Subject: Cooling pack for our 120 kW sets

Hello,

We build 1500 rpm diesel generator sets with a turbocharged six-cylinder engine of about 120 kW. We need a generator radiator for them: one unit that cools both the engine coolant and the charge air, ready to bolt down. We would take 1,500 a year and aim to pay 1,200 euro each.

It must stay within 900 mm wide, 1,050 high and 600 front to back, and weigh no more than 85 kg dry. The skid has four M12 bolts, 764 mm apart across and 280 front to back.

The engine's fan blows away from the engine at 2.8 m³/s. It is 590 mm across, centred 465 mm above the skid. Its blades are 80 mm deep, with their middle 25 mm ahead of the front bolts.

All hoses come from the engine side. Seen from there, measured from the centre line and up from the skid:
- charge air, 70 mm hose: in at 298 right, 884 up; out at 136 left, 884 up
- coolant, 45 mm hose: in at 51 right, 874 up; out at 203 right, 57 up
- engine vent, 8 mm hose: 120 right, 903 up

The large hoses need at least 25 mm of clamping length.

At full load the coolant carries 60 kW at 2.3 l/s and must not pass 100 °C, with 30 °C air at the fan. Charge air arrives at up to 200 °C and 200 kPa, and should leave at 65 °C or less. The coolant circuit should hold between 50 and 100 kPa, and stand one and a half times its relief pressure. Engine and hoses hold 10 litres, and the unit must take up the expansion of the whole filling.

Somebody will open the filler hot, so pressure must escape before the cap comes off. Both coolers must drain. Hands must be kept from the fan, from above and from the sides, to ISO 13857. The unit must not resonate at running speed or at firing frequency.

Regards,
Purchasing, generator sets

## Design

**Two heats in one stream of air**

The fan's 2.8 m³/s carries about 2.8 × 1.13 × 1.0 = 3.2 kW per kelvin. I allow 10 K for the charge air, so the coolant's share starts at 40 °C and its 60 kW adds 19 K. The coolant drops about 7 K, which leaves a mean difference of some 47 K.

I can set the coolers side by side or one behind the other. Side by side, at the full 900 × 1,050 mm, each core gets about 380 × 690 mm, or 0.26 m². One behind the other, the coolant core is 657 × 590 mm, or 0.39 m², in a pack only 800 wide. The smaller face would need a core half as deep again for the same fins. I choose one behind the other, with the charge air cooler first because it needs the coldest air.

The coolant core has 54 columns of tubes, four deep, with 55 fins between and beside them. Each fin has 294 walls, 9.5 mm high and 81 deep. That is 55 × 294 × 9.5 × 81 × 2 = 24.9 m² of fin wall, which must pass 60,000 / (24.9 × 47) = 51 W/m²K. The fins are lanced into four strips set half a pitch aside, so the air keeps meeting fresh edges.

Mass decides the metal. Tubes and fins of this core fill 4.2 dm³, or 11 kg in aluminium. Copper alloy at two thirds of the gauge would weigh 25 kg and put the pack near 90 kg. Both coolers are therefore brazed aluminium.

**Charge air in and out at the top**

Both air hoses arrive at the top. A single downward pass would need a 70 mm pipe back up through the fan's air. I use two passes instead. Air enters the right tank, falls through 21 tubes, turns in a tank below and rises through 21 more to the left tank. The coolant inlet passes over the low ground between the two upper tanks, 15 mm clear of the right one.

The air tubes are 60 × 5 mm with 0.8 mm walls. Left empty, their 55 mm flats would see 0.2 × 55² / (2 × 0.8²) = 470 MPa at full boost, and brazed 3003 yields near 40. Inner fins tie the walls every 4 mm, which brings this to 2.5 MPa. The rounded noses work harder. I estimate 31 MPa there with boost and heat together, still to be tested. At 200 °C 3003 yields near 30, so the metal's temperature must be worked out first.

With the hot bank 40 K warmer, it grows 648 × 23e-6 × 40 = 0.6 mm past the cold one. So the banks are brazed apart and joined only by the turning tank, the lower headers and stitches along the middle plates. The upper tanks stand back to back, unwelded.

**A thrust that the hoses do not hold**

At 200 kPa each 70 mm port is pushed back with 0.2 × 3,850 = 770 N, and a flexible hose does not resist that. A silicone pad behind each port, 80 × 12 × 4 mm, passes the thrust to the upper cross member. The port sits higher than the pad. Levered about the lower mounts this gives 770 × 634 / 559 = 870 N, and I allow 950 N at either pad.

The same thrust tries to tip the pack: 1,540 N at 884 mm over a 280 mm bolt base is 4.9 kN. The right front foot takes about 60 % of it. Less its share of the weight, it is pulled up with 2.7 kN, which sets the feet at 6 mm plate.

**Hot cores in a cold frame**

From 20 to 100 °C a 709 mm cooler grows 1.3 mm. Bolted rigidly, it would see 70,000 × 23e-6 × 80 = 129 MPa. Each cooler therefore hangs in four rubber grommets, 3 mm clear of the uprights. Steel sleeves limit the squeeze of their flanges from 8 to 7 mm.

The rubber also sets the resonance. Running speed is 25 Hz and firing is 75 Hz. The full radiator, about 35 kg, would ring at 25 Hz on mounts of 216 N/mm each. To reach 42 Hz it needs about 610. It gets 65 Shore A grommets and the lighter air cooler 45. The harder ones are colour coded, because swapping the two grades would bring the radiator down towards running speed.

The uprights are 2.5 mm steel channels, 330 mm deep. Two cross members tie them and also close the space between the coolers to 4 mm slits, so little air slips out there. The shroud's 620 mm opening leaves 15 mm round the fan.

**Filling, breathing and opening hot**

The radiator holds about 14.5 litres, so the circuit holds 24.5 and expands by some 1.1. A tube under the filler neck stops the filling 25 mm below the tank's roof, which keeps about 1.5 litres of air. A baffle parts the pump's flow from a quiet reserve above it, where bubbles can rise.

The cap's spring presses with 50 N on a seat 30 mm across and opens at 71 kPa. Turned back, the cap rises 2.5 mm into a pocket, which lifts the valve 1.25 mm off its seat. The rim seal is still held down with 90 N against the coolant's 58 N, so the pressure leaves by the overflow. Only a push past a catch frees the cap.

**What 1,500 a year pays for**

The price aim rules out cast or pressed tanks, whose tools would be spread over too few packs. Tanks, frame and shroud are laser cut and folded, with bend radii of at least one thickness. The guards and screen are punched, since they are full of slots. One pipe size, 48.3 mm, serves the coolant inlet, both legs of the outlet and the fill tube. Dies go where accuracy repays them: header slots have 0.05 mm clearance a side and a coined lead-in for the tubes.

Tanks are 5052 sheet, TIG welded on after the furnace. Pipes, ports and neck are 6061, sawn or turned. Fasteners, grommets, plugs and the cap's wave spring are bought.

For assembly, the left upright comes first, then the radiator, the cross members with their pads, the air cooler, the shroud and the right upright. Mount screws, guards, screen and cap follow.

**Against the brief**

Three changes called for below are not yet in the model: the frame's fore and aft stiffening, deeper side guards and closed arches in the uprights.

- **Size:** met, at 800 × 950 × 526 mm from the guards' screws to the screen.
- **Mass:** met, 76 kg dry against 85, before these changes.
- **Skid bolts, fan and hose positions:** met. The large hose seats are 30 mm long.
- **Coolant heat:** to be tested. I estimate 65 to 72 kW at 100 °C with 40 °C air reaching the radiator. A hotter site lowers this.
- **Charge air at 65 °C:** to be tested. Its flow must be asked of the buyer, and the outlet temperature worked out.
- **Relief pressure:** met by calculation. The valve opens at 71 kPa and is fully lifted at 86.
- **Proof pressure:** to be tested. At 107 kPa the bottom tank's floor sees 28 MPa. At full boost the tallest free strip of air tank wall sees about 70 MPa. The inlet tank holds 200 °C air, where 5052 yields near 75 and creeps, so before release its wall temperature must be calculated, and the vanes made taller if needed. Repeated pressure pulses are judged by calculation only.
- **Expansion:** not shown. Only 92 × 701 × 18 mm = 1.16 litres of the air lie below the tube's bleed hole, too close to the estimated 1.1. The expansion must be worked out for the buyer's coolant, and the tube lengthened if it falls short. Slow topping up past it eats into this.
- **Opening hot:** to be tested on the first caps. If the valve is already fully lifted at 86 kPa, the coolant pushes on the rim seal with about 71 N. A wave spring of 9 N/mm would hold it with only 67 N and let it weep at first, so the cap has one of 12 N/mm, for 12 × 7.5 = 90 N. With the cap shut, the strap then carries up to 120 + 61 = 181 N, or about 90 N at each finger. Beside its hub that makes 90 × 8.5 / 4.5 = 170 MPa, more than soft DC01 is sure to bear, so the strap is of HC340LA, which yields at 340.
- **Draining:** met, with a plug under each cooler. The outlet pipe lies lower and empties when its hose comes off.
- **ISO 13857:** met above, but missed at the sides. The side guards end 140 mm above the skid, and an arm under them reaches the blades after some 190 mm. They must be carried down to the skid. The uprights' 80 mm high arches must be closed too, since an arm through them reaches the blades under the shroud. The side slots are 8 mm wide and 67 mm from the blades, where 20 is enough. The slots in the slope are 8 mm too, because the blades come within about 40 and 10 mm slots would ask for 80. Only the guards' front faces have 10 mm slots, over 120 mm from the blades. Long slots of 10 mm would give the slope more air. At 8 mm it has about 14 % less open area, and the heat tests must show that the fan still gets enough. The set's builder must always guard the open front and underside.
- **Resonance:** missed. I estimate 31 to 51 Hz for the radiator, but 72 to 81 Hz for the frame swaying fore and aft, which straddles firing. Before release the frame must be stiffened fore and aft until that whole range lies clear above 75 Hz, which adds some mass. It has to be worked out first how much of the sway comes from the feet, the legs beside the arches and the skid, since that decides where the metal goes. The air cooler, with its pads pressed, is still to be calculated. The first set needs a sine sweep.
- **Price:** not costed. It must be, against 1,200 euro, before release. Folded tanks, the shared pipe size and few dies serve it.

design.py (build123d, millimetres) builds the pieces and their assembly, and ends with product, the parts list, where each made piece names the folder of its shop programs. Its other words: bodies: what moves as one, the first standing still; joins: how the copies of a body hold; joints: a tree, each at 0 in the pose drawn; after: joints that move first; holds_by: the pair that keeps a setting, or hand, or load; stops: copies that meet at the end of a range; followers: pushed along until they touch; springs: their two ends; order: each copy with the way it comes from, and how far; show: about six seconds of the product at work; comes_out: pulls right out; part_of: the larger machine; yearly: how many are made in a year; spec: the ratings, loads, sizes and flows of such a product; turn: leaves its place by turning. Part 1 of 2:

FILE: design.py
"""Generator cooling pack: a coolant radiator and a two-pass charge air cooler in a guarded steel frame."""
from math import cos, radians, sqrt, tan

from build123d import *


LEFT, RIGHT = SIDES = -1, 1
HAND = {LEFT: "Left", RIGHT: "Right"}
CUT = Mode.SUBTRACT

# Ratings
CAP_BAR, BOOST_BAR = 0.7, 2

# Frame
WIDTH, DEPTH, HEIGHT = 800, 330, 950
FRAME_T, GUARD_T, SCREEN_T, SHROUD_T, FLANGE = 2.5, 2.5, 2, 1.5, 42.5
INSIDE = WIDTH / 2 - FLANGE  # middle of the pack to each upright
HOLE = 9  # clearance for M8
FLANGE_X, FLANGE_Z = 382, (175, 460, 750)  # screws in the flanges
LIFT_D, LIFT_Z, REAR_FLANGE_TOP = 22, 917, 900
LEG, ARCH_H, ARCH_R = 45, 80, 20
FOOT_T, FOOT_L, FOOT_HOLE = 6, 50, 14  # for M12 bolts in the skid
CROSS_Y, CROSS_Z, CROSS_W, CROSS_H, CROSS_DROP, CROSS_SCREW = 188, (135, 820), 56, 34, 20, 11  # cross members

# Each cooler hangs in four rubber grommets, which take up its growth and the engine's shake; the screws are tightened on sleeves
MOUNT_Z, MOUNT_HOLE = (250, 700), 25
GROMMET_D, GROMMET_T, GROMMET_FITTED, SLEEVE_D = 35, 8, 7, 16
SLEEVE_L = FRAME_T + 2 * GROMMET_FITTED

# Shroud
FAN_D, FAN_Z = 620, 465
SHROUD_H, SHROUD_D, SHROUD_LIP = 710, 75, 14
SHROUD_TOP = FAN_Z + SHROUD_H / 2
SHROUD_SCREW_Y, SHROUD_SCREW_Z = 40, (220, 710)

# Guards
GUARD_X, REACH, SLOPE, SEAM = 362, 165, 30, 1
BROW_Y, GUARD_FLANGE = -5, 68  # where the slope starts; how far the flange lies on the shroud
SKIRT_Z, GUARD_Z = 639, 140  # lower edges of top and side guards
TOP_SCREW_X, TOP_SCREW_Y = (38, 325), 14
SLOT_L, SLOT_W, SLOT_WEB, SLOT_PITCH, SLOT_X = 56, 10, 8, 21, 22
SHORT_L, SLOPE_SLOT_W = 28, 8  # the slope is too near the blades for wider slots
SLOPE_COLUMNS, SLOPE_PITCH, SLOPE_FIRST = 21, 15.7, 46
SKIRT_SLOT_Z, SKIRT_COLUMNS = 688, {LEFT: range(16), RIGHT: (0, 1, 2, 10, 11, 13, 14, 15)}
CUTAWAY = (72, 0), (95, 31), (198, 31), (205, 0)  # in the right skirt, from its lower edge
LIP = {LEFT: 42, RIGHT: 30}
LIP_SLOT_X, LIP_SLOT_ROWS, GUSSET = 340, 6, (56, 68)
SIDE_SLOT_Z, SIDE_COLUMNS, SIDE_ROWS = 238, 6, 8
SIDE_SLOT_W = 8
SPARE_LIP, SPARE_SKIRT = ((346, 364), (346, 599)), (272, 654)  # spare screws
LINK, LINK_Z = (76, 26, 2), SKIRT_SLOT_Z - (SLOT_L - SLOT_W) / 2
LABEL, LABEL_AT = (106, 70, 0.5), (308, 38)
SCREEN_H, SCREEN_Z, SCREEN_RIM, SCREEN_SLOT, SCREEN_WEB = 660, 485, 22, 96, 4
BAY_H, BAY_SLOTS, RIB_T = 210, (47, 2), 3  # three fields of slots with ribs between them

# Both coolers
TANK_T, SIDE_T, BRACKET_T, BRACKET_H, BRACKET_R = 4, 2.5, 3, 50, 2
CORE_X, EXPANSION_GAP = INSIDE - 3, 2
FIN_T, AIR_FIN_PITCH, RAD_FIN_PITCH = 0.15, 3, 2  # square waves
TUBE_PROUD, BRAZE_GAP, WELD_GAP, LEAD_IN = 2, 0.05, 0.15, 0.6
BRACKET_INSET = SIDE_T + WELD_GAP

AIR_Y, AIR_D, AIR_TANK_D = 117, 60, 78
AIR_Z, AIR_H, HEADER_T = 140, 648, 4  # between the headers, and their sheet
AIR_TUBE_T, AIR_WALL, AIR_PITCH, AIR_TUBES = 5, 0.8, 15, 21
AIR_TUBE_L = AIR_H + 2 * (HEADER_T + TUBE_PROUD)
AIR_FIN_H, AIR_FIN_WALLS = AIR_PITCH - AIR_TUBE_T, 108  # two lengths to a gap
AIR_SIDE_X = (AIR_TUBES + 1) * AIR_PITCH - AIR_TUBE_T / 2
# An inner fin slides in from each end, flush with it; banding the stack for the furnace closes the tube on it
INNER_PITCH, INNER_WALLS, INNER_L, INNER_H = 4, 14, AIR_TUBE_L / 2 - 1, AIR_TUBE_T - 2 * (AIR_WALL + BRAZE_GAP)
AIR_TANK_Z, EAVE, PEAK_R, VALLEY = AIR_Z + AIR_H + HEADER_T, 41, 45, 54
PEAK = {LEFT: (-130, 144.5), RIGHT: (331, 154)}  # where the slopes would meet, above the header
PORT_X, PORT_Z = {LEFT: -136, RIGHT: 298}, 884
TURN_TANK_H = 48
VANE_Z, VANE_H, VANE_GAPS = 8, 42, {LEFT: (5, 9, 13), RIGHT: (12, 16, 20)}  # over these fin gaps, counted from the middle
# The boost pushes the ports away from their hoses; a pad behind each port takes this thrust to the upper cross member
PAD_L, PAD_H, PAD_R, PAD_Y = 80, 12, 2, CROSS_Y - CROSS_W / 2
PAD_T, PAD_Z = PAD_Y - AIR_Y - AIR_TANK_D / 2, CROSS_Z[1] - 2 * FRAME_T - PAD_H / 2

# Coolant radiator
RAD_Y, RAD_TANK_D, RAD_TOP = 270, 100, 917
TOP_TANK_H, BOTTOM_TANK_H = 130, 70
RAD_FACE = RAD_Y - RAD_TANK_D / 2
RAD_H, RAD_HEADER_T = 590, 2.5  # between the headers, and their sheet
RAD_Z = RAD_TOP - TOP_TANK_H - RAD_HEADER_T - RAD_H
RAD_BOTTOM = RAD_Z - RAD_HEADER_T - BOTTOM_TANK_H
RAD_TUBE_D, RAD_TUBE_T, RAD_WALL = 18, 2.5, 0.4
RAD_PITCH, RAD_COLUMNS, RAD_ROW_PITCH, RAD_ROWS = 12, 54, 21, 4
RAD_D = (RAD_ROWS - 1) * RAD_ROW_PITCH + RAD_TUBE_D
RAD_TUBE_L = RAD_H + 2 * (RAD_HEADER_T + TUBE_PROUD)
RAD_FIN_H, RAD_FIN_WALLS, RAD_FIN_STRIPS = RAD_PITCH - RAD_TUBE_T, 294, 4
RAD_SIDE_X = (RAD_COLUMNS + 1) * RAD_PITCH / 2 - RAD_TUBE_T / 2
INLET_AT, OUTLET_AT, VENT_AT, NECK_X = (51, 874), (203, 57), (120, 903), -94
STAY_T, STAY_X, STAY_OFF, STAY_L, STAY_TILT = 2, 13, 15, 324, 5
STAY_Z, STAY_LOW, STAY_CLEAR, STAY_HOLE = 891, 825, 841, (25, 135, 6)
BAFFLE_Z, BAFFLE_L, BAFFLE_WINDOW = 837, 660, (58, 64, 10)
HOOD_W, HOOD_H, HOOD_T, BLEED_D = 74, 58, 2, 4
FILL_L, FILL_BLEED_Z = 25, 18  # keeps 1.5 litres of air over the cold coolant
HANGER_Y, HANGER_W, HANGER_R = RAD_FACE + 9, 120, 32
DRAIN_X, DRAIN_THREAD, DRAIN_PITCH, BOSS_D, BOSS_L = -280, 14, 1.5, 25, 22  # a drain under each cooler

# Hose stubs: diameter, bore, length, and the diameter and length of the seat, for 70, 45 and 8 mm hose.
PORT = 73, 65, 81, 70, 30
INLET = 48.3, 41.3, 185, 45, 30
OUTLET = 48.3, 41.3, 260, 45, 30  # from the middle of the elbow's mitre
NIPPLE = 9, 5, 38, 8, 18
PORT_COLLAR = 3  # seats the port on its tank, and is melted into the fillet weld
DROP_L = RAD_BOTTOM + TANK_T - OUTLET_AT[1]

# Filler neck and pressure cap, heights from the top of the tank
NECK_D, NECK_H, NECK_BORE, THROAT_D, SEAT_Z, SPIGOT_D, OVERFLOW_Z = 47, 20, 41, 28, 2, 36, 7
PILOT_D, PILOT_Z = 33, 8  # a funnel leads the valve into this bore, which centres it on the seat
LIP_D, LIP_Z, TRACK_Z, TRACK_R, TRACK_W = 56, 14, 16, 29, 10
TRACK_END, RAMP_FROM, POCKET_FROM, POCKET_TO, CAP_TURN, NOTCH_W = -7, 20, 60, 80, 120, 15
RAMP_R = TRACK_R / cos(radians(POCKET_FROM - RAMP_FROM) / 4)  # the ramp's two straights are tangent to the track
POCKET_Z, CATCH_Z = TRACK_Z + 2.5, TRACK_Z + 1
RAMP = (RAMP_FROM, TRACK_Z), ((RAMP_FROM + POCKET_FROM) / 2, (TRACK_Z + POCKET_Z) / 2), (POCKET_FROM, POCKET_Z)
UPPER_SEAL_D, UPPER_SEAL_T, UPPER_SQUEEZE, LOWER_SEAL_T, LOWER_SQUEEZE, SEAL_STRETCH = 46, 2, 0.2, 2, 0.25, 0.5
DISC_Z, DISC_T, SEAL_TRAVEL = NECK_H - UPPER_SQUEEZE + UPPER_SEAL_T, 1, 3.5
# Wave spring behind the upper seal: outer diameter, bore, free length, fitted length, N/mm. 120 N with the cap shut, 90 N in the pocket
SEAL_SPRING = 35, 26, 14, 4, 12
STRAP_Z, STRAP_HUB = DISC_Z + DISC_T + SEAL_SPRING[3], 38
STRAP_T, STRAP_W, STRAP_R, FINGER_R = 1.5, 12, 28.5, 25
CROWN_Z, CROWN_T, CROWN_D, CROWN_H, CROWN_R, EARS = STRAP_Z + STRAP_T, 1, 64, 14, 3, (76, 24)
RIVET_HEAD, RIVET_SHOULDER, RIVET_D, RIVET_TAIL, PLAY = (10, 1.5), 7, 5, (7, 1.2), 0.1
CUP_Z, FLOOR_T, CAP_WALL = SEAT_Z - LOWER_SQUEEZE + LOWER_SEAL_T, 1.5, 1
VALVE_D, CUP_D, CUP_BOSS, BELL_D, BELL_FLANGE, BELL_LEDGE = 32, 30, 16, 25, 27.6, 29
UPPER_SEAL_BORE, LOWER_SEAL_BORE = BELL_D - 2 * SEAL_STRETCH, CUP_BOSS - SEAL_STRETCH
VALVE_LIFT, VALVE_DROP, VENT_LIFT = 3, 1, 2
SPRING_Z = CUP_Z + FLOOR_T
CUP_RIM_Z = SPRING_Z + VALVE_LIFT + CAP_WALL + VALVE_DROP
PIN_HEAD, PIN_STOP, PIN_D, PIN_END, PIN_TAIL = (9, 1), 6, 4, 3, (4.5, 0.8)
VENT_DISC_D, VENT_DISC_T, VENT_HOLE, VENT_HOLE_R = 19, 1, 2, 5.5
VENT_Z = CUP_Z - LOWER_SEAL_T + 0.2  # as the coolant's pressure seats the disc
# Springs: outer diameter, wire, active coils, free length, fitted length
VALVE_SPRING = 22, 1.8, 3, 33.5, STRAP_Z - FLOOR_T - SPRING_Z  # 50 N on a seat 30 across: opens at 71 kPa
VENT_SPRING = 7.6, 0.6, 3, 8, 6  # 2.2 N on a seat 17.5 across: opens at 9 kPa of vacuum

# Bought fasteners
THREAD, WASHER_T, SCREW_L, PLUG_L, DRAIN_WASHER_T = 8, 1.6, 16, 22, 1.5
MOUNT_SCREW_L, MOUNT_WASHER_T = 30, 2
CLINCH_D, CLINCH_BITE = 10.5, 0.1
MID_MIN = Align.CENTER, Align.MIN


def folded(t, *corners, inside=1):
    """Section of a strip along its middle line; the inside radius of its bends is given in thicknesses."""
    with BuildSketch() as section:
        with BuildLine():
            FilletPolyline(*corners, radius=(inside + 0.5) * t)
        trace(line_width=t)
    return section.sketch


def channel(w, h, t):
    """Section of a folded channel whose back lies on the x axis."""
    x = (w - t) / 2
    return folded(t, (-x, h), (-x, t / 2), (x, t / 2), (x, h))


def pan(length, width, height, t):
    """A sheet with all four edges folded up; the corners stay open."""
    with BuildPart() as piece:
        for plane, span, run in (Plane.YZ, width, length), (Plane.XZ, length, width):
            with BuildSketch(plane):
                add(channel(span, height, t))
            extrude(amount=run / 2 - 2 * t, both=True)
    return piece.part


def turned(*steps):
    """A round piece from (diameter, from z, to z, bore) steps."""
    with BuildPart() as piece:
        with BuildSketch(Plane.XZ):
            for d, low, high, bore in steps:
                with Locations((bore / 2, low)):
                    Rectangle((d - bore) / 2, high - low, align=Align.MIN)
        revolve(axis=Axis.Z)
    return piece.part


def plate(length, width, t, r, hole, *places):
    """A flat plate with round corners and holes."""
    with BuildPart() as piece:
        with BuildSketch():
            RectangleRounded(length, width, r)
            with Locations(*places):
                Circle(hole / 2, mode=CUT)
        extrude(amount=t)
    return piece.part


# Frame, shroud and guards
def make_upright(side):
    with BuildPart() as upright:
        with BuildSketch(Plane.XY.offset(FOOT_T)):
            with Locations(Location((0, DEPTH / 2), -90 * side)):
                add(channel(DEPTH, FLANGE, FRAME_T))
        extrude(amount=HEIGHT - FOOT_T)
        with BuildSketch(Plane.YZ):
            with Locations((DEPTH / 2, 0)):
                RectangleRounded(DEPTH - 2 * LEG, 2 * ARCH_H, ARCH_R)
            with Locations([(SHROUD_SCREW_Y, z) for z in SHROUD_SCREW_Z],
                           [(CROSS_Y + s * CROSS_SCREW, z - CROSS_DROP) for s in SIDES for z in CROSS_Z]):
                Circle(HOLE / 2)
            with Locations([(y, z) for y in (AIR_Y, RAD_Y) for z in MOUNT_Z]):
                Circle(MOUNT_HOLE / 2)
        extrude(amount=side * FRAME_T, mode=CUT)
        with BuildSketch(Plane.XZ):
            x = side * (FLANGE_X - INSIDE)
            with Locations([(x, z) for z in FLANGE_Z]):
                Circle(HOLE / 2)
            with Locations((x, LIFT_Z)):
                Circle(LIFT_D / 2)
        extrude(amount=-DEPTH, mode=CUT)
        if side == RIGHT:  # its rear flange stops short of the top
            with Locations((0, DEPTH - 2 * FRAME_T, REAR_FLANGE_TOP)):
                Box(FLANGE, FLANGE, HEIGHT, align=Align.MIN, mode=CUT)
    return upright.part


def make_foot():
    return plate(FLANGE, FOOT_L, FOOT_T, 3, FOOT_HOLE, (FLANGE_X - INSIDE - FLANGE / 2, 0))


def make_cross_member():
    """Ties the uprights, and closes the space between the coolers to two narrow slits."""
    t, setback = FRAME_T, FRAME_T + 2 * WELD_GAP
    with BuildPart() as member:
        add(pan(2 * INSIDE, CROSS_W, CROSS_H, t))
        with BuildSketch(Plane.XY.offset(3 * t)):  # the flanges meet in the corners, which are MIG welded and dressed flush
            Rectangle(2 * (INSIDE - setback), CROSS_W)
            Rectangle(2 * INSIDE, CROSS_W - 2 * setback)
            Rectangle(2 * (INSIDE - t), CROSS_W - 2 * t, mode=CUT)
        extrude(amount=CROSS_H - 3 * t)
        with Locations([(0, s * CROSS_SCREW, CROSS_DROP) for s in SIDES]):
            Cylinder(HOLE / 2, WIDTH, rotation=(0, 90, 0), mode=CUT)
    return member.part


def make_shroud():
    t, z, y = SHROUD_T, (SHROUD_H - SHROUD_T) / 2, SHROUD_D - SHROUD_T / 2
    with BuildPart() as shroud:
        with BuildSketch(Plane.YZ):
            add(folded(t, (SHROUD_D, -z), (t / 2, -z), (t / 2, z), (y, z), (y, SHROUD_H / 2 + SHROUD_LIP)))
        extrude(amount=INSIDE - 2 * t, both=True)
        with BuildSketch():
            add(channel(2 * INSIDE, SHROUD_D, t))
        extrude(amount=SHROUD_H / 2 - 2 * t, both=True)
        Cylinder(FAN_D / 2, 4 * t, rotation=(90, 0, 0), mode=CUT)
        with Locations([(0, SHROUD_SCREW_Y, h - FAN_Z) for h in SHROUD_SCREW_Z]):
            Cylinder(HOLE / 2, WIDTH, rotation=(0, 90, 0), mode=CUT)
        with Locations([(s * x, TOP_SCREW_Y, z) for s in SIDES for x in TOP_SCREW_X]):
            Cylinder(HOLE / 2, 2 * t, mode=CUT)
    return shroud.part


# The upper face of the guards' slope, from the shroud's top front edge; its y runs uphill
SLOPE_FACE = Plane((0, BROW_Y, GUARD_T / 2), x_dir=(1, 0, 0)).rotated((SLOPE, 0, 0)).offset(GUARD_T / 2)


def make_top_guard(side):
    t, front = GUARD_T, GUARD_T / 2 - REACH
    knee = t / 2 + (front - BROW_Y) * tan(radians(SLOPE))
    with BuildPart() as guard:
        with BuildSketch(Plane.YZ.offset(side * SEAM / 2)):
            add(folded(t, (GUARD_FLANGE, t / 2), (BROW_Y, t / 2), (front, knee), (front, SKIRT_Z - SHROUD_TOP)))
        extrude(amount=side * (GUARD_X - SEAM / 2))
        with BuildSketch(SLOPE_FACE):  # the flange is set back to pass the upright
            with Locations((side * GUARD_X, -2 * t)):
                Rectangle(2 * (GUARD_X - INSIDE + FRAME_T), 2 * GUARD_FLANGE, align=MID_MIN)
        extrude(amount=GUARD_FLANGE, both=True, mode=CUT)
        with BuildSketch(SLOPE_FACE):  # long and short slots change places from column to column
            for i in range(SLOPE_COLUMNS):
                y = -SLOPE_FIRST
                for length in [SHORT_L, SLOT_L][::-1 if i % 2 else 1]:
                    with Locations((side * (SLOT_X + i * SLOPE_PITCH), y - length / 2)):
                        SlotOverall(length, SLOPE_SLOT_W, rotation=90)
                    y -= length + SLOT_WEB
        extrude(amount=-t, mode=CUT)
        with BuildSketch(Plane((0, -REACH, -SHROUD_TOP), x_dir=(1, 0, 0), z_dir=(0, -1, 0))):
            with Locations([(side * (SLOT_X + i * SLOT_PITCH), SKIRT_SLOT_Z) for i in SKIRT_COLUMNS[side]]):
                SlotOverall(SLOT_L, SLOT_W, rotation=90)
            if side == RIGHT:
                Polygon(*[(x, SKIRT_Z + z) for x, z in CUTAWAY[::-1]], align=None)
                with Locations(SPARE_SKIRT):
                    Circle(HOLE / 2)
        extrude(amount=-t, mode=CUT)
        with Locations([(side * x, TOP_SCREW_Y) for x in TOP_SCREW_X]):
            Cylinder(HOLE / 2, 4 * t, mode=CUT)
    return guard.part


def make_side_guard(side):
    """Its origin lies on the floor, under the outside of its corner on the upright."""
    t, x, front = GUARD_T, -side * GUARD_T / 2, GUARD_T / 2 - REACH
    lip_x, row = -side * LIP[side], SLOT_L + SLOT_WEB
    with BuildPart() as guard:
        with BuildSketch(Plane.XY.offset(GUARD_Z)):
            add(folded(t, (side * (WIDTH / 2 - GUARD_X), -t / 2), (x, -t / 2), (x, front), (lip_x, front)))
        extrude(amount=SHROUD_TOP - SEAM - GUARD_Z)
        split(bisect_by=Plane(Pos(Z=SHROUD_TOP) * SLOPE_FACE.offset(-t).location), keep=Keep.BOTTOM)
        with Locations((x, -REACH, SKIRT_Z)):  # the lip ends under the skirt
            Box(4 * LIP[side], 4 * t, HEIGHT, align=(Align.CENTER, *MID_MIN), mode=CUT)
        with BuildSketch(Plane.YZ):
            with Locations((-REACH / 2, SIDE_SLOT_Z)), GridLocations(SLOT_PITCH, row, SIDE_COLUMNS, SIDE_ROWS, align=MID_MIN):
                SlotOverall(SLOT_L, SIDE_SLOT_W, rotation=90)
        extrude(amount=t, both=True, mode=CUT)
        with Locations([(side * (FLANGE_X - GUARD_X), 0, z) for z in FLANGE_Z]):
            Cylinder(HOLE / 2, 4 * t, rotation=(90, 0, 0), mode=CUT)
        if side == LEFT:
            with BuildSketch(Plane.XZ.offset(REACH)):
                Polygon((lip_x, SKIRT_Z), (lip_x, SKIRT_Z - GUSSET[1]), (lip_x + GUSSET[0], SKIRT_Z), align=None)
            extrude(amount=-t)
        with BuildSketch(Plane.XZ.offset(REACH)):
            if side == LEFT:
                with Locations([(GUARD_X - LIP_SLOT_X, SIDE_SLOT_Z + i * row) for i in range(LIP_SLOT_ROWS)]):
                    SlotOverall(SLOT_L, SLOT_W, rotation=90)
            else:
                with Locations([(x - GUARD_X, z) for x, z in SPARE_LIP]):
                    Circle(HOLE / 2)
        extrude(amount=-t, mode=CUT)
    return guard.part


def make_link():
    return plate(*LINK, 4, HOLE, (-SLOT_X, 0), (SLOT_X, 0))


def make_screen():
    """Three fields of slots; its upper and lower edges are folded out for stiffness."""
    with BuildPart() as screen:
        with BuildSketch(Plane.YZ):
            add(channel(SCREEN_H, SCREEN_RIM, SCREEN_T))
        extrude(amount=WIDTH / 2, both=True)
        with BuildSketch():
            with GridLocations(0, BAY_H, 1, 3), GridLocations(SLOT_W + SCREEN_WEB, SCREEN_SLOT + SCREEN_WEB, *BAY_SLOTS):
                SlotOverall(SCREEN_SLOT, SLOT_W, rotation=90)
            with Locations([(s * FLANGE_X, SCREEN_Z - z) for s in SIDES for z in FLANGE_Z]):
                Circle(HOLE / 2)
        extrude(amount=SCREEN_T, mode=CUT)
    return screen.part


def make_screen_rib():
    """Stands on edge across the screen; its outer corners are rounded."""
    with BuildPart() as rib:
        with BuildSketch() as outline:
            Rectangle(WIDTH, SCREEN_RIM - SCREEN_T, align=MID_MIN)
            fillet(outline.vertices().group_by(Axis.Y)[-1], SCREEN_RIM / 2)
        extrude(amount=RIB_T)
    return rib.part


# Cores. Headers: length, width, thickness, size of a slot, and the places of the tubes
AIR_HEADER = (CORE_X - 2 * WELD_GAP, AIR_TANK_D, HEADER_T, (AIR_D + 2 * BRAZE_GAP, AIR_TUBE_T + 2 * BRAZE_GAP),
              [((i + 1) * AIR_PITCH - CORE_X / 2, 0) for i in range(AIR_TUBES)])
RAD_HEADER = (2 * CORE_X, RAD_TANK_D, RAD_HEADER_T, (RAD_TUBE_D + 2 * BRAZE_GAP, RAD_TUBE_T + 2 * BRAZE_GAP),
              [((i - (RAD_COLUMNS - 1) / 2) * RAD_PITCH, (j - (RAD_ROWS - 1) / 2) * RAD_ROW_PITCH) for i in range(RAD_COLUMNS) for j in range(RAD_ROWS)])

def flat_tube(depth, t, wall, length):
    with BuildPart() as tube:
        with BuildSketch():
            SlotOverall(depth, t, rotation=90)
            SlotOverall(depth - 2 * wall, t - 2 * wall, rotation=90, mode=CUT)
        extrude(amount=length)
    return tube.part

def folded_fin(pitch, height, walls, length, shift=0):
    """A square wave, cut to the width of so many walls."""
    e, upper, lower = FIN_T / 2, [], []
    for i in range(-2, walls + 2, 2):
        a, b = i * pitch + shift, (i + 1) * pitch + shift
        upper += [(a - e, FIN_T), (a - e, height), (b + e, height), (b + e, FIN_T)]
        lower += [(a + e, 0), (a + e, height - FIN_T), (b - e, height - FIN_T), (b - e, 0)]
    with BuildPart() as fin:
        with BuildSketch(Plane.XZ):
            Polygon(*lower, *upper[::-1], align=None)
            with Locations((-e, 0)):
                Rectangle((walls - 1) * pitch + FIN_T, 3 * height, align=(Align.MIN, Align.CENTER), mode=Mode.INTERSECT)
        extrude(amount=-length)
    return fin.part


def lead_in(slot):
    """The funnel that is coined round a slot, down from z = 0, to guide the tube in."""
    with BuildPart() as funnel:
        with BuildSketch():
            SlotOverall(*[size + 2 * LEAD_IN for size in slot], rotation=90)
        extrude(amount=-LEAD_IN, taper=45)
    return funnel.part


def header(length, width, t, slot, places):
    """The core stands on top."""
    funnel = Pos(Z=t) * lead_in(slot)
    with BuildPart() as piece:
        with BuildSketch():
            Rectangle(length, width)
            with Locations(places):
                SlotOverall(*slot, rotation=90, mode=CUT)
        extrude(amount=t)
        with Locations(places):
            add(funnel, mode=CUT)
    return piece.part


def side_channel(height, depth, x):
    """Backs the last fin from one header to the middle of the core, where a gap lets the tubes grow.
    Its end tab lies on the header, and its flanges hold a bracket."""
    with BuildPart() as half:
        add(pan(height, depth, CORE_X - x, SIDE_T))
        split(bisect_by=Plane.YZ.offset(EXPANSION_GAP / 2))
    return half.part


def make_air_tube():
    return flat_tube(AIR_D, AIR_TUBE_T, AIR_WALL, AIR_TUBE_L)


def make_air_fin():
    return folded_fin(AIR_FIN_PITCH, AIR_FIN_H, AIR_FIN_WALLS, AIR_D)


def make_inner_fin():
    return folded_fin(INNER_PITCH, INNER_H, INNER_WALLS, INNER_L)


def make_air_header():
    return header(*AIR_HEADER)


def make_air_side():
    return side_channel(AIR_H, AIR_D, AIR_SIDE_X)


def make_middle_plate():
    """Two of these, back to back, take the place of one tube. They stop short of the headers, so the tubes can grow."""
    with BuildPart() as middle:
        Box(AIR_TUBE_T / 2, AIR_D, AIR_H - 2 * SEAM, align=(Align.MIN, Align.CENTER, Align.CENTER))
    return middle.part


def make_coolant_tube():
    return flat_tube(RAD_TUBE_D, RAD_TUBE_T, RAD_WALL, RAD_TUBE_L)


def make_coolant_fin():
    """Every second strip stands half a pitch aside, so that the air meets a fresh edge."""
    length = RAD_D / RAD_FIN_STRIPS
    waves = [folded_fin(RAD_FIN_PITCH, RAD_FIN_H, RAD_FIN_WALLS, length, shift) for shift in (0, RAD_FIN_PITCH / 2)]
    first, *strips = [Pos(Y=i * length) * waves[i % 2] for i in range(RAD_FIN_STRIPS)]
    return first.fuse(*strips, glue=True)


def make_coolant_header():
    return header(*RAD_HEADER)


def make_coolant_side():
    return side_channel(RAD_H, RAD_D, RAD_SIDE_X)


def make_bracket(core_depth):
    """Lies sunk between the flanges of a side channel, which leaves room for the grommet."""
    return plate(core_depth - 2 * BRACKET_INSET, BRACKET_H, BRACKET_T, BRACKET_R, CLINCH_D, (0, 0))


def make_sleeve():
    return turned((SLEEVE_D, 0, SLEEVE_L, HOLE))


def make_thrust_pad():
    with BuildPart() as pad:
        with BuildSketch():
            RectangleRounded(PAD_L, PAD_H, PAD_R)
        extrude(amount=PAD_T)
    return pad.part


# Tanks and stubs
def gable(side, inset=0):
    """Outline of an upper air tank, or of its inside, standing on the header."""
    ridge = [(CORE_X, EAVE), PEAK[side], (VALLEY, EAVE), (0, EAVE)] if side == RIGHT else [(0, EAVE), PEAK[side], (-CORE_X, EAVE)]
    with BuildSketch() as outline:
        Polygon((ridge[-1][0], -EAVE), (ridge[0][0], -EAVE), *ridge, align=None)
        for corner in ridge:
            radius = PEAK_R if corner == PEAK[side] else TANK_T if corner[0] == VALLEY else 2 * TANK_T
            fillet(outline.vertices().sort_by_distance(corner)[0], radius)
        if inset:
            offset(amount=-inset)
        split(bisect_by=Plane.ZX)
    return outline.sketch


def make_air_roof(side):
    with BuildPart() as roof:
        with BuildSketch(Plane.XZ):
            add(gable(side))
            add(gable(side, TANK_T), mode=CUT)
        extrude(amount=AIR_TANK_D / 2, both=True)
    return roof.part


def make_air_wall(side, port):
    with BuildPart() as wall:
        with BuildSketch():
            add(gable(side, TANK_T))
            if port:
                with Locations((PORT_X[side], PORT_Z - AIR_TANK_Z)):
                    Circle(PORT[0] / 2 + WELD_GAP, mode=CUT)
        extrude(amount=TANK_T)
    return wall.part


def make_vane():
    """Ties the flat walls of an air tank against the boost, and leads the air to the tubes."""
    with BuildPart() as vane:
        Box(VANE_H, AIR_TANK_D - 2 * TANK_T, TANK_T)
    return vane.part


def trough(section, depth, floor=(), front=()):
    """A tank folded from one sheet, open upward, with holes for (x, diameter) stubs in its floor and (x, z, diameter) in front."""
    with BuildPart() as tank:
        with BuildSketch(Plane.YZ):
            add(section)
        extrude(amount=CORE_X, both=True)
        for x, d in floor:
            with Locations((x, 0)):
                Cylinder(d / 2 + WELD_GAP, 4 * TANK_T, mode=CUT)
        for x, z, d in front:
            with Locations((x, -depth / 2, z)):
                Cylinder(d / 2 + WELD_GAP, 4 * TANK_T, rotation=(90, 0, 0), mode=CUT)
    return tank.part


def trough_end(depth, height, folds=2):
    with BuildPart() as end:
        with BuildSketch() as outline:
            with Locations((0, TANK_T)):
                Rectangle(depth - 2 * TANK_T, height - TANK_T, align=MID_MIN)
            fillet(outline.vertices().group_by(Axis.Y)[0].sort_by(Axis.X)[:folds], TANK_T)
        extrude(amount=TANK_T)
    return end.part


def make_turning_tank():
    """Condensate and oil gather here, and are let out under the cold bank."""
    return trough(channel(AIR_TANK_D, TURN_TANK_H, TANK_T), AIR_TANK_D, [(DRAIN_X, DRAIN_THREAD)])


def make_turning_tank_end():
    return trough_end(AIR_TANK_D, TURN_TANK_H)


def make_top_tank():
    """Front and top in one fold. It lies open upward like the others, and is fitted turned over about y."""
    front = (TANK_T - RAD_TANK_D) / 2
    section = folded(TANK_T, (front, TOP_TANK_H), (front, TANK_T / 2), (RAD_TANK_D / 2, TANK_T / 2))
    stubs = [(-x, RAD_TOP - z, stub[0]) for (x, z), stub in ((INLET_AT, INLET), (VENT_AT, NIPPLE))]
    return trough(section, RAD_TANK_D, [(-NECK_X, SPIGOT_D)], stubs)


def make_top_tank_back():
    """Welded in, since the brake cannot fold so deep a trough."""
    with BuildPart() as back:
        with BuildSketch():
            Rectangle(2 * CORE_X, TOP_TANK_H - TANK_T, align=MID_MIN)
        extrude(amount=TANK_T)
    return back.part


def make_baffle():
    """Ties the front of the top tank to its back, and parts the flow below from a quiet reserve above.
    Air rises, and coolant is filled, past its ends."""
    with BuildPart() as baffle:
        with BuildSketch():
            Rectangle(BAFFLE_L, RAD_TANK_D - 2 * TANK_T)
            with Locations((INLET_AT[0], 0)):
                RectangleRounded(*BAFFLE_WINDOW, mode=CUT)
        extrude(amount=TANK_T)
    return baffle.part


def make_hood():
    """Stands over the inlet from wall to wall, and leads the pump's flow down under the baffle; air bleeds out at its top."""
    with BuildPart() as hood:
        with BuildSketch(Plane.XZ):
            add(channel(HOOD_W, HOOD_H, HOOD_T))
        extrude(amount=RAD_TANK_D / 2 - TANK_T - WELD_GAP, both=True)
        Cylinder(BLEED_D / 2, 4 * HOOD_T, mode=CUT)
    return hood.part


def make_fill_tube():
    """Hangs under the neck: the tank is full when the coolant reaches it. Its hole lets air, not coolant, go to the cap."""
    with BuildPart() as tube:
        add(turned((INLET[0], 0, FILL_L, INLET[1])))
        with Locations((INLET[0] / 2, 0, FILL_BLEED_Z)):
            Cylinder(BLEED_D / 2, INLET[0] / 2, rotation=(0, 90, 0), mode=CUT)
    return tube.part


def make_top_tank_end():
    return trough_end(RAD_TANK_D, TOP_TANK_H, folds=1)


def make_bottom_tank():
    return trough(channel(RAD_TANK_D, BOTTOM_TANK_H, TANK_T), RAD_TANK_D, [(OUTLET_AT[0], OUTLET[0]), (DRAIN_X, DRAIN_THREAD)])


def make_bottom_tank_end():
    return trough_end(RAD_TANK_D, BOTTOM_TANK_H)


def hose_end(d, bore, length, seat_d, seat_l):
    """(Diameter, depth from the end) along the lead-in, the bead and the seat."""
    rise = (d - seat_d) / 2
    return [(seat_d, 0), (d, 2 * rise), (d, 3 * rise), (seat_d, 5 * rise), (seat_d, 5 * rise + seat_l), (d, 6 * rise + seat_l)]


def make_stub(sizes, start=0):
    d, bore, length = sizes[:3]
    with BuildPart() as stub:
        with BuildSketch(Plane.XZ):
            end = [(size / 2, length - depth) for size, depth in hose_end(*sizes)]
            Polygon((bore / 2, length), *end, (d / 2, start), (bore / 2, start), align=None)
        revolve(axis=Axis.Z)
    return stub.part


def make_port():
    r = PORT[0] / 2
    with BuildPart() as port:
        add(make_stub(PORT))
        with BuildSketch(Plane.XZ):
            Polygon((r, TANK_T), (r + PORT_COLLAR, TANK_T), (r + PORT_COLLAR, TANK_T + PORT_COLLAR / 3), (r, TANK_T + 2 * PORT_COLLAR), align=None)
        revolve(axis=Axis.Z)
    return port.part


def mitred(tube):
    """One leg of the outlet elbow, cut at 45 degrees through its origin."""
    with BuildPart() as leg:
        add(tube)
        split(bisect_by=Plane.XY.rotated((-45, 0, 0)))
    return leg.part


def make_outlet_pipe():
    return mitred(make_stub(OUTLET, start=-OUTLET[0]))


def make_outlet_drop():
    return mitred(turned((OUTLET[0], -OUTLET[0], DROP_L, OUTLET[1])))


def make_hanger():
    """Carries the long outlet pipe from the bottom tank; its origin is the middle of the pipe."""
    top = RAD_BOTTOM - OUTLET_AT[1]
    with BuildPart() as hanger:
        with BuildSketch() as outline:
            Polygon((-HANGER_R, -HANGER_R), (HANGER_R, -HANGER_R), (HANGER_W / 2, top), (-HANGER_W / 2, top), align=None)
            fillet(outline.vertices().group_by(Axis.Y)[0], HANGER_R)
            Circle(OUTLET[0] / 2 + WELD_GAP, mode=CUT)
        extrude(amount=TANK_T)
    return hanger.part


def make_stay():
    """Braces the long inlet pipe sideways against the top tank; its origin is the top of the corner."""
    t, wing = STAY_T, AIR_Y - AIR_TANK_D / 2 - RAD_FACE + STAY_OFF
    shelf = INLET_AT[0] - STAY_X - sqrt((INLET[0] / 2) ** 2 - (STAY_Z - t - INLET_AT[1]) ** 2)
    edge = Plane.XY.rotated((0, -STAY_TILT, 0))
    with BuildPart() as stay:
        with BuildSketch(Plane.XY.offset(STAY_LOW - STAY_Z)):
            add(folded(t, (-STAY_L, t / 2), (t / 2, t / 2), (t / 2, wing)))
        extrude(amount=STAY_Z - STAY_LOW - 3 * t)
        with BuildSketch(Plane.XZ):
            Polygon((-3 * t, 0), (-STAY_L, 0), *[(x, x * tan(radians(STAY_TILT)) - 3 * t) for x in (-STAY_L, -3 * t)], align=None)
        extrude(amount=-t, mode=CUT)
        with BuildSketch(Plane(edge.from_local_coords((-4 * t, 0, 0)), x_dir=(0, 1, 0), z_dir=edge.x_dir)):
            add(folded(t, (t / 2, -4 * t), (t / 2, -t / 2), (STAY_OFF, -t / 2)))
        extrude(amount=5 * t - STAY_L)
        with BuildSketch(Plane.XZ.offset(2 * t)):
            add(folded(t, (t / 2, -4 * t), (t / 2, -t / 2), (shelf, -t / 2)))
        extrude(amount=-wing - 2 * t)
        with Locations((0, wing, STAY_CLEAR - STAY_Z)):  # clears the air tanks
            Box(4 * t, 2 * (AIR_TANK_D + 2 * t), STAY_Z - STAY_LOW, align=(Align.CENTER, Align.CENTER, Align.MAX), mode=CUT)
        with Locations((STAY_HOLE[0] - STAY_X, STAY_HOLE[1] - RAD_FACE + STAY_OFF)):
            Cylinder(STAY_HOLE[2] / 2, 2 * t, mode=CUT)
    return stay.part


def make_drain_boss():
    return turned((BOSS_D, 0, BOSS_L, DRAIN_THREAD))


# Filler neck and pressure cap
def make_neck():
    """Each finger drops through a notch, is pressed past a catch into a pocket, and is drawn down a ramp to a stop.
    On the way back the wave spring lifts it into the pocket, behind the catch: the valve is then off its seat
    and the upper seal still on the rim, so the pressure goes down the overflow."""
    with BuildPart() as neck:
        add(turned((SPIGOT_D, -TANK_T, 0, THROAT_D), (NECK_D, 0, SEAT_Z, THROAT_D),
                   (NECK_D, SEAT_Z, LIP_Z, NECK_BORE), (LIP_D, LIP_Z, NECK_H, NECK_BORE)))
        with BuildSketch(Plane.XZ):
            r, bore = PILOT_D / 2, NECK_BORE / 2
            Polygon((r, SEAT_Z), (bore, SEAT_Z), (bore, PILOT_Z + bore - r), (r, PILOT_Z), align=None)
        revolve(axis=Axis.Z)
        for turn in 0, 180:
            for start, end, z in (TRACK_END, CAP_TURN, TRACK_Z), (POCKET_FROM, POCKET_TO, POCKET_Z), (POCKET_TO, CAP_TURN, CATCH_Z):
                with BuildSketch(Plane.XY.offset(LIP_Z)):
                    SlotArc(CenterArc((0, 0), TRACK_R, turn + start, end - start, mode=Mode.PRIVATE), TRACK_W)
                extrude(amount=z - LIP_Z, mode=CUT)
            with BuildSketch(Plane.XY.offset(LIP_Z).rotated((0, 0, turn + CAP_TURN))):
                with Locations((TRACK_R - TRACK_W / 2, 0)):
                    RectangleRounded(2 * TRACK_W, NOTCH_W, TRACK_W / 4, align=(Align.MIN, Align.CENTER))
            extrude(amount=NECK_H - LIP_Z, mode=CUT)
            ramp = [Vector(RAMP_R, 0, z).rotate(Axis.Z, turn + angle) for angle, z in RAMP]
            for foot, head in zip(ramp, ramp[1:]):
                start = foot - (head - foot) * ((foot.Z - TRACK_Z) / (head.Z - foot.Z))  # where this straight would leave the track
                with BuildSketch(Plane.XY.offset(TRACK_Z)):
                    SlotArc(Line((start.X, start.Y), (head.X, head.Y), mode=Mode.PRIVATE), TRACK_W)
                extrude(amount=(head - start).length, dir=head - foot, mode=CUT)
        with Locations((0, NECK_D / 2, OVERFLOW_Z)):
            Cylinder(NIPPLE[0] / 2 + WELD_GAP, NECK_D / 2, rotation=(90, 0, 0), mode=CUT)
    return neck.part


def crown_shell(rim):
    """The crown as drawn, its flange untrimmed; its origin is the middle of the underside."""
    r, t = (CROWN_D - CROWN_T) / 2, CROWN_T
    with BuildPart() as shell:
        with BuildSketch(Plane.XZ):
            with BuildLine():
                FilletPolyline((0, t / 2), (r, t / 2), (r, 1.5 * t - CROWN_H), (rim, 1.5 * t - CROWN_H), radius=CROWN_R)
            trace(line_width=t)
        revolve(axis=Axis.Z)
    return shell.part


def make_crown():
    with BuildPart() as crown:
        add(crown_shell(EARS[0]))
        with BuildSketch():
            Circle(CROWN_D / 2 + CROWN_R)
            SlotOverall(*EARS)
            Circle(RIVET_SHOULDER / 2 + 2 * PLAY, mode=CUT)
        extrude(amount=CROWN_H, both=True, mode=Mode.INTERSECT)
    return crown.part


def make_cam_strap():
    """Carries the two fingers that hook under the neck's lip; the wave spring bears on its hub."""
    t, x, low = STRAP_T, STRAP_R + STRAP_T / 2, TRACK_Z - STRAP_Z - STRAP_T / 2
    with BuildPart() as strap:
        with BuildSketch(Plane.XZ):
            add(folded(t, (-FINGER_R, low), (-x, low), (-x, t / 2), (x, t / 2), (x, low), (FINGER_R, low), inside=0.5))
        extrude(amount=STRAP_W / 2, both=True)
        Cylinder(STRAP_HUB / 2, t, align=(Align.CENTER, *MID_MIN))
        Cylinder(RIVET_SHOULDER / 2 + 2 * PLAY, 4 * t, mode=CUT)
    return strap.part


RIVET_TOP, BELL_TOP = CROWN_Z + CROWN_T + PLAY, STRAP_Z - FLOOR_T
RIVET = [(RIVET_HEAD[0], RIVET_TOP, RIVET_TOP + RIVET_HEAD[1], 0), (RIVET_SHOULDER, STRAP_Z, RIVET_TOP, 0),
         (RIVET_D, BELL_TOP, STRAP_Z, 0), (RIVET_TAIL[0], BELL_TOP - RIVET_TAIL[1], BELL_TOP, 0)]
BELL_Z, BELL_BORE, LEDGE_Z = SPRING_Z + VALVE_LIFT, BELL_D - 2 * CAP_WALL, DISC_Z - UPPER_SEAL_T - SEAL_TRAVEL
BELL = [(BELL_D, BELL_TOP, STRAP_Z, RIVET_D + PLAY), (BELL_D, BELL_Z, BELL_TOP, BELL_BORE),
        (BELL_LEDGE, LEDGE_Z - CAP_WALL, LEDGE_Z, BELL_BORE), (BELL_FLANGE, BELL_Z, BELL_Z + CAP_WALL, BELL_BORE)]
CUP_BORE, GUIDE_D = CUP_D - 2 * CAP_WALL, PIN_D + 2 * PLAY
CUP = [(CUP_BOSS, CUP_Z - LOWER_SEAL_T / 2, CUP_Z, GUIDE_D), (VALVE_D, CUP_Z, SPRING_Z, GUIDE_D),
       (CUP_D, SPRING_Z, CUP_RIM_Z, CUP_BORE), (CUP_D, CUP_RIM_Z, CUP_RIM_Z + CAP_WALL, BELL_D + 6 * PLAY)]
PIN_TOP, PIN_FOOT = SPRING_Z + VENT_SPRING[4], VENT_Z - VENT_DISC_T
PIN = [(PIN_HEAD[0], PIN_TOP, PIN_TOP + PIN_HEAD[1], 0), (PIN_STOP, SPRING_Z + VENT_LIFT, PIN_TOP, 0), (PIN_D, VENT_Z, SPRING_Z + VENT_LIFT, 0),
       (PIN_END, PIN_FOOT, VENT_Z, 0), (PIN_TAIL[0], PIN_FOOT - PIN_TAIL[1], PIN_FOOT, 0)]


def make_cap_rivet():
    return turned(*RIVET)


def make_bell():
    """The upper seal slides on it, and comes to rest on its ledge when the cap is off."""
    return turned(*BELL)


def make_valve_cup(steps=CUP):
    """Its rim is rolled in over the bell's flange; two holes lead to the vacuum valve."""
    with BuildPart() as cup:
        add(turned(*steps))
        with PolarLocations(VENT_HOLE_R, 2):
            Cylinder(VENT_HOLE / 2, 2 * CUP_RIM_Z, mode=CUT)
    return cup.part


def make_vent_pin():
    return turned(*PIN)


def make_seal_disc():
    return turned((UPPER_SEAL_D, 0, DISC_T, BELL_D + 4 * PLAY))


def make_vent_disc():
    return turned((VENT_DISC_D, 0, VENT_DISC_T, PIN_END + PLAY))


def make_upper_seal():
    return turned((UPPER_SEAL_D, 0, UPPER_SEAL_T, UPPER_SEAL_BORE))

def make_lower_seal():
    return turned((VALVE_D, 0, LOWER_SEAL_T, LOWER_SEAL_BORE))

def make_spring(outer, wire, coils, free, fitted):
    """The sleeve that the fitted coil fills"""
    return turned((outer, 0, fitted, outer - 2 * wire))


# Bought parts
def prism(flats, low, high, sides=6, bore=0):
    with BuildPart() as piece:
        with BuildSketch(Plane.XY.offset(low)):
            RegularPolygon(flats / 2, sides, major_radius=False, rotation=45 if sides == 4 else 0)
            if bore:
                Circle(bore / 2, mode=CUT)
        extrude(amount=high - low)
    return piece.part


def make_screw(length):
    with BuildPart() as screw:
        add(prism(13, 0, 5.3))
        Cone(12, 6.5, 5.3, align=(Align.CENTER, *MID_MIN), mode=Mode.INTERSECT)
        with Locations((0, 0, 5.3)):  # indented head
            Cylinder(THREAD / 2, 2, mode=CUT)
        add(turned((THREAD, -length, 0, 0)))
    return screw.part


def make_washer():
    return turned((16, 0, WASHER_T, 8.4))


def make_mount_washer():
    return turned((GROMMET_D, 0, MOUNT_WASHER_T, 8.4))


def make_grommet():
    """Drawn free, about the middle of its groove; bracket and washer squeeze its flanges."""
    t = FRAME_T / 2
    return turned((GROMMET_D, -t - GROMMET_T, -t, SLEEVE_D), (MOUNT_HOLE, -t, t, SLEEVE_D), (GROMMET_D, t, t + GROMMET_T, SLEEVE_D))


def make_seal_spring():
    """The sleeve that the fitted waves fill"""
    outer, bore, _, fitted, _ = SEAL_SPRING
    return turned((outer, 0, fitted, bore))


def make_nut():
    return prism(13, 0, 6.8, bore=THREAD)


def make_weld_nut():
    return prism(14, 0, 6.5, sides=4, bore=THREAD)


def make_clinch_nut():
    """Its knurled shank bites into the wall of the hole."""
    return turned((12.7, 0, 5.5, THREAD), (CLINCH_D + CLINCH_BITE, -1.4, 0, THREAD))


def make_drain_washer():
    return turned((18, 0, DRAIN_WASHER_T, 14.2))


def make_drain_plug():
    with BuildPart() as plug:
        add(turned((DRAIN_THREAD, -PLUG_L, 0, 0), (22.5, 0, 2, 0)))
        add(prism(19, 2, 9))
    return plug.part


def make_label():
    with BuildPart() as label:
        with BuildSketch():
            RectangleRounded(*LABEL[:2], 3)
        extrude(amount=LABEL[2])
    return label.part


# Fixings: the point under the washer, the way it faces, the grip, and the copy that carries the nut
OUTSIDE, FRONT, BACK, UP, DOWN = INSIDE + FRAME_T, (0, -1, 0), (0, 1, 0), (0, 0, 1), (0, 0, -1)
WELDED = [
    *[((s * OUTSIDE, SHROUD_SCREW_Y, z), (s, 0, 0), FRAME_T + SHROUD_T, "Shroud-1") for s in SIDES for z in SHROUD_SCREW_Z],
    *[((s * OUTSIDE, CROSS_Y + y, z - CROSS_DROP), (s, 0, 0), 2 * FRAME_T, f"Cross member-{i}")
      for s in SIDES for y in (-CROSS_SCREW, CROSS_SCREW) for i, z in enumerate(CROSS_Z, 1)],
    *[((s * FLANGE_X, y, z), way, FRAME_T + t, f"{HAND[s]} upright-1")
      for y, way, t in ((-GUARD_T, FRONT, GUARD_T), (DEPTH + SCREEN_T, BACK, SCREEN_T)) for s in SIDES for z in FLANGE_Z],
    *[((s * x, TOP_SCREW_Y, SHROUD_TOP + GUARD_T), UP, GUARD_T + SHROUD_T, "Shroud-1") for s in SIDES for x in TOP_SCREW_X],
    *[((x, -REACH, z), FRONT, GUARD_T, "Right side guard-1") for x, z in SPARE_LIP],
    ((SPARE_SKIRT[0], -REACH, SPARE_SKIRT[1]), FRONT, GUARD_T, "Right top guard-1")]
NUTTED = [((s * SLOT_X, -REACH - LINK[2], LINK_Z), FRONT, LINK[2] + GUARD_T, None) for s in SIDES]
FIXINGS = WELDED + NUTTED
MOUNTS = [((s * (OUTSIDE + GROMMET_FITTED), y, z), (s, 0, 0), SLEEVE_L + BRACKET_T, None) for y in (AIR_Y, RAD_Y) for s in SIDES for z in MOUNT_Z]


def seat(at, way, lift=0):
    return Plane(at, z_dir=way).offset(lift).location


def behind(fixings, lift=0):
    return [seat(at, -Vector(way), grip + lift) for at, way, grip, _ in fixings]


if __name__ == "__main__":
    foot, cross_member, nipple = make_foot(), make_cross_member(), make_stub(NIPPLE)
    air_tube, air_fin, inner_fin, air_header = make_air_tube(), make_air_fin(), make_inner_fin(), make_air_header()
    air_side, middle_plate, port, turning_end = make_air_side(), make_middle_plate(), make_port(), make_turning_tank_end()
    coolant_tube, coolant_fin, coolant_header = make_coolant_tube(), make_coolant_fin(), make_coolant_header()
    coolant_side, top_end, bottom_end = make_coolant_side(), make_top_tank_end(), make_bottom_tank_end()
    screen_rib, vane, bracket, coolant_bracket = make_screen_rib(), make_vane(), make_bracket(AIR_D), make_bracket(RAD_D)
    drain_boss, drain_washer, drain_plug = make_drain_boss(), make_drain_washer(), make_drain_plug()
    thrust_pad, coolant_grommet = make_thrust_pad(), make_grommet()
    grommet, sleeve, mount_screw, mount_washer = make_grommet(), make_sleeve(), make_screw(MOUNT_SCREW_L), make_mount_washer()
    screw, washer, nut, weld_nut, clinch_nut = make_screw(SCREW_L), make_washer(), make_nut(), make_weld_nut(), make_clinch_nut()

    facing = {LEFT: (0, 0, 180), RIGHT: (0, 0, 0)}
    upright, across, on_end = Rot(90, 0, 0), Rot(90, 90, 0), Rot(0, -90, 0)
    air_front, air_back = AIR_Y - AIR_TANK_D / 2, AIR_Y + AIR_TANK_D / 2
    air_x = [s * (i + 1) * AIR_PITCH for s in SIDES for i in range(AIR_TUBES)]
    air_gaps = [s * (i + 0.5) * AIR_PITCH for s in SIDES for i in range(AIR_TUBES + 1)]
    vanes_x = [s * (i + 0.5) * AIR_PITCH for s in SIDES for i in VANE_GAPS[s]]
    coolant_gaps = [(i - RAD_COLUMNS / 2) * RAD_PITCH for i in range(RAD_COLUMNS + 1)]
    inner_fin_at = Location((-INNER_H / 2, AIR_Y - (INNER_WALLS - 1) * INNER_PITCH / 2, AIR_Z - HEADER_T - TUBE_PROUD)) * across
    air_fin_at = Location((AIR_FIN_H / 2, AIR_Y - AIR_D / 2, AIR_Z + AIR_FIN_PITCH / 2)) * on_end
    coolant_fin_at = Location((RAD_FIN_H / 2, RAD_Y - RAD_D / 2, RAD_Z + (RAD_H - (RAD_FIN_WALLS - 1) * RAD_FIN_PITCH) / 2)) * on_end
    air_middle, coolant_middle = Location((0, AIR_Y, AIR_Z + AIR_H / 2)), Location((0, RAD_Y, RAD_Z + RAD_H / 2))
    halves = [Rot(X=0), Rot(X=180)]  # lower and upper
    brackets = [Location(Vector(at) - Vector(way) * grip, facing[way[0]]) * across for at, way, grip, _ in MOUNTS]
    turning_tank = Location((0, AIR_Y, AIR_Z - HEADER_T - TURN_TANK_H))
    top_tank, bottom_tank = Location((0, RAD_Y, RAD_TOP), (0, 180, 0)), Location((0, RAD_Y, RAD_BOTTOM))
    ends = [Pos(X=-CORE_X) * across, Pos(X=CORE_X - TANK_T) * across]
    drains = [tank * seat((DRAIN_X, 0, 0), DOWN) for tank in (bottom_tank, turning_tank)]
    elbow = Location((OUTLET_AT[0], RAD_Y, OUTLET_AT[1]))
    cap = Location((NECK_X, RAD_Y, RAD_TOP))
    brow = Location((0, 0, SHROUD_TOP))

    assembly = Compound(children=[
        Location((-INSIDE, 0, 0)) * make_upright(LEFT),  # Left upright-1
        Location((INSIDE, 0, 0)) * make_upright(RIGHT),  # Right upright-1
        *[Location((s * (INSIDE + FLANGE / 2), y, 0), facing[s]) * foot for s in SIDES for y in (FOOT_L / 2, DEPTH - FOOT_L / 2)],  # Foot
        *[Location((0, CROSS_Y, z), (180, 0, 0)) * cross_member for z in CROSS_Z],  # Cross member
        Location((0, 0, FAN_Z)) * make_shroud(),  # Shroud-1
        brow * make_top_guard(LEFT),  # Left top guard-1
        brow * make_top_guard(RIGHT),  # Right top guard-1
        Location((-GUARD_X, 0, 0)) * make_side_guard(LEFT),  # Left side guard-1
        Location((GUARD_X, 0, 0)) * make_side_guard(RIGHT),  # Right side guard-1
        Location((0, -REACH, LINK_Z)) * upright * make_link(),  # Guard link-1
        brow * SLOPE_FACE.location * Pos(LABEL_AT[0], -LABEL_AT[1]) * make_label(),  # Label-1
        Location((0, DEPTH, SCREEN_Z), (-90, 0, 0)) * make_screen(),  # Outlet screen-1
        *[Location((0, DEPTH + SCREEN_T, SCREEN_Z + (s * BAY_H - RIB_T) / 2)) * screen_rib for s in SIDES],  # Screen rib

        *[Location((x, AIR_Y, AIR_Z - HEADER_T - TUBE_PROUD)) * air_tube for x in air_x],  # Air tube
        *[Pos(x, 0, z) * inner_fin_at * inner_fin for x in air_x for z in (0, AIR_TUBE_L - INNER_L)],  # Inner fin
        *[Pos(x, 0, z) * air_fin_at * air_fin for x in air_gaps for z in (0, AIR_H / 2)],  # Air fin
        *[air_middle * Rot(facing[s]) * half * Pos(CORE_X / 2, 0, -AIR_H / 2 - HEADER_T) * air_header for s in SIDES for half in halves],  # Air header
        *[air_middle * Rot(facing[s]) * middle_plate for s in SIDES],  # Middle plate
        *[air_middle * Rot(facing[s]) * half * Pos(X=AIR_SIDE_X) * Rot(Y=90) * air_side for s in SIDES for half in halves],  # Air side channel
        Location((0, AIR_Y, AIR_TANK_Z)) * make_air_roof(LEFT),  # Left air tank roof-1
        Location((0, AIR_Y, AIR_TANK_Z)) * make_air_roof(RIGHT),  # Right air tank roof-1
        Location((0, air_front + TANK_T, AIR_TANK_Z)) * upright * make_air_wall(LEFT, True),  # Left air tank front-1
        Location((0, air_front + TANK_T, AIR_TANK_Z)) * upright * make_air_wall(RIGHT, True),  # Right air tank front-1
        Location((0, air_back, AIR_TANK_Z)) * upright * make_air_wall(LEFT, False),  # Left air tank back-1
        Location((0, air_back, AIR_TANK_Z)) * upright * make_air_wall(RIGHT, False),  # Right air tank back-1
        *[Location((PORT_X[s], air_front + TANK_T, PORT_Z)) * upright * port for s in SIDES],  # Air port
        *[Location((x, AIR_Y, AIR_TANK_Z + VANE_Z + VANE_H / 2)) * on_end * vane for x in vanes_x],  # Vane
        turning_tank * make_turning_tank(),  # Turning tank-1
        *[turning_tank * end * turning_end for end in ends],  # Turning tank end

        *[Location((x, RAD_Y + y, RAD_Z - RAD_HEADER_T - TUBE_PROUD)) * coolant_tube for x, y in RAD_HEADER[-1]],  # Coolant tube
        *[Pos(X=x) * coolant_fin_at * coolant_fin for x in coolant_gaps],  # Coolant fin
        *[coolant_middle * half * Pos(Z=-RAD_H / 2 - RAD_HEADER_T) * coolant_header for half in halves],  # Coolant header
        *[coolant_middle * Rot(facing[s]) * half * Pos(X=RAD_SIDE_X) * Rot(Y=90) * coolant_side for s in SIDES for half in halves],  # Coolant side channel
        top_tank * make_top_tank(),  # Top tank-1
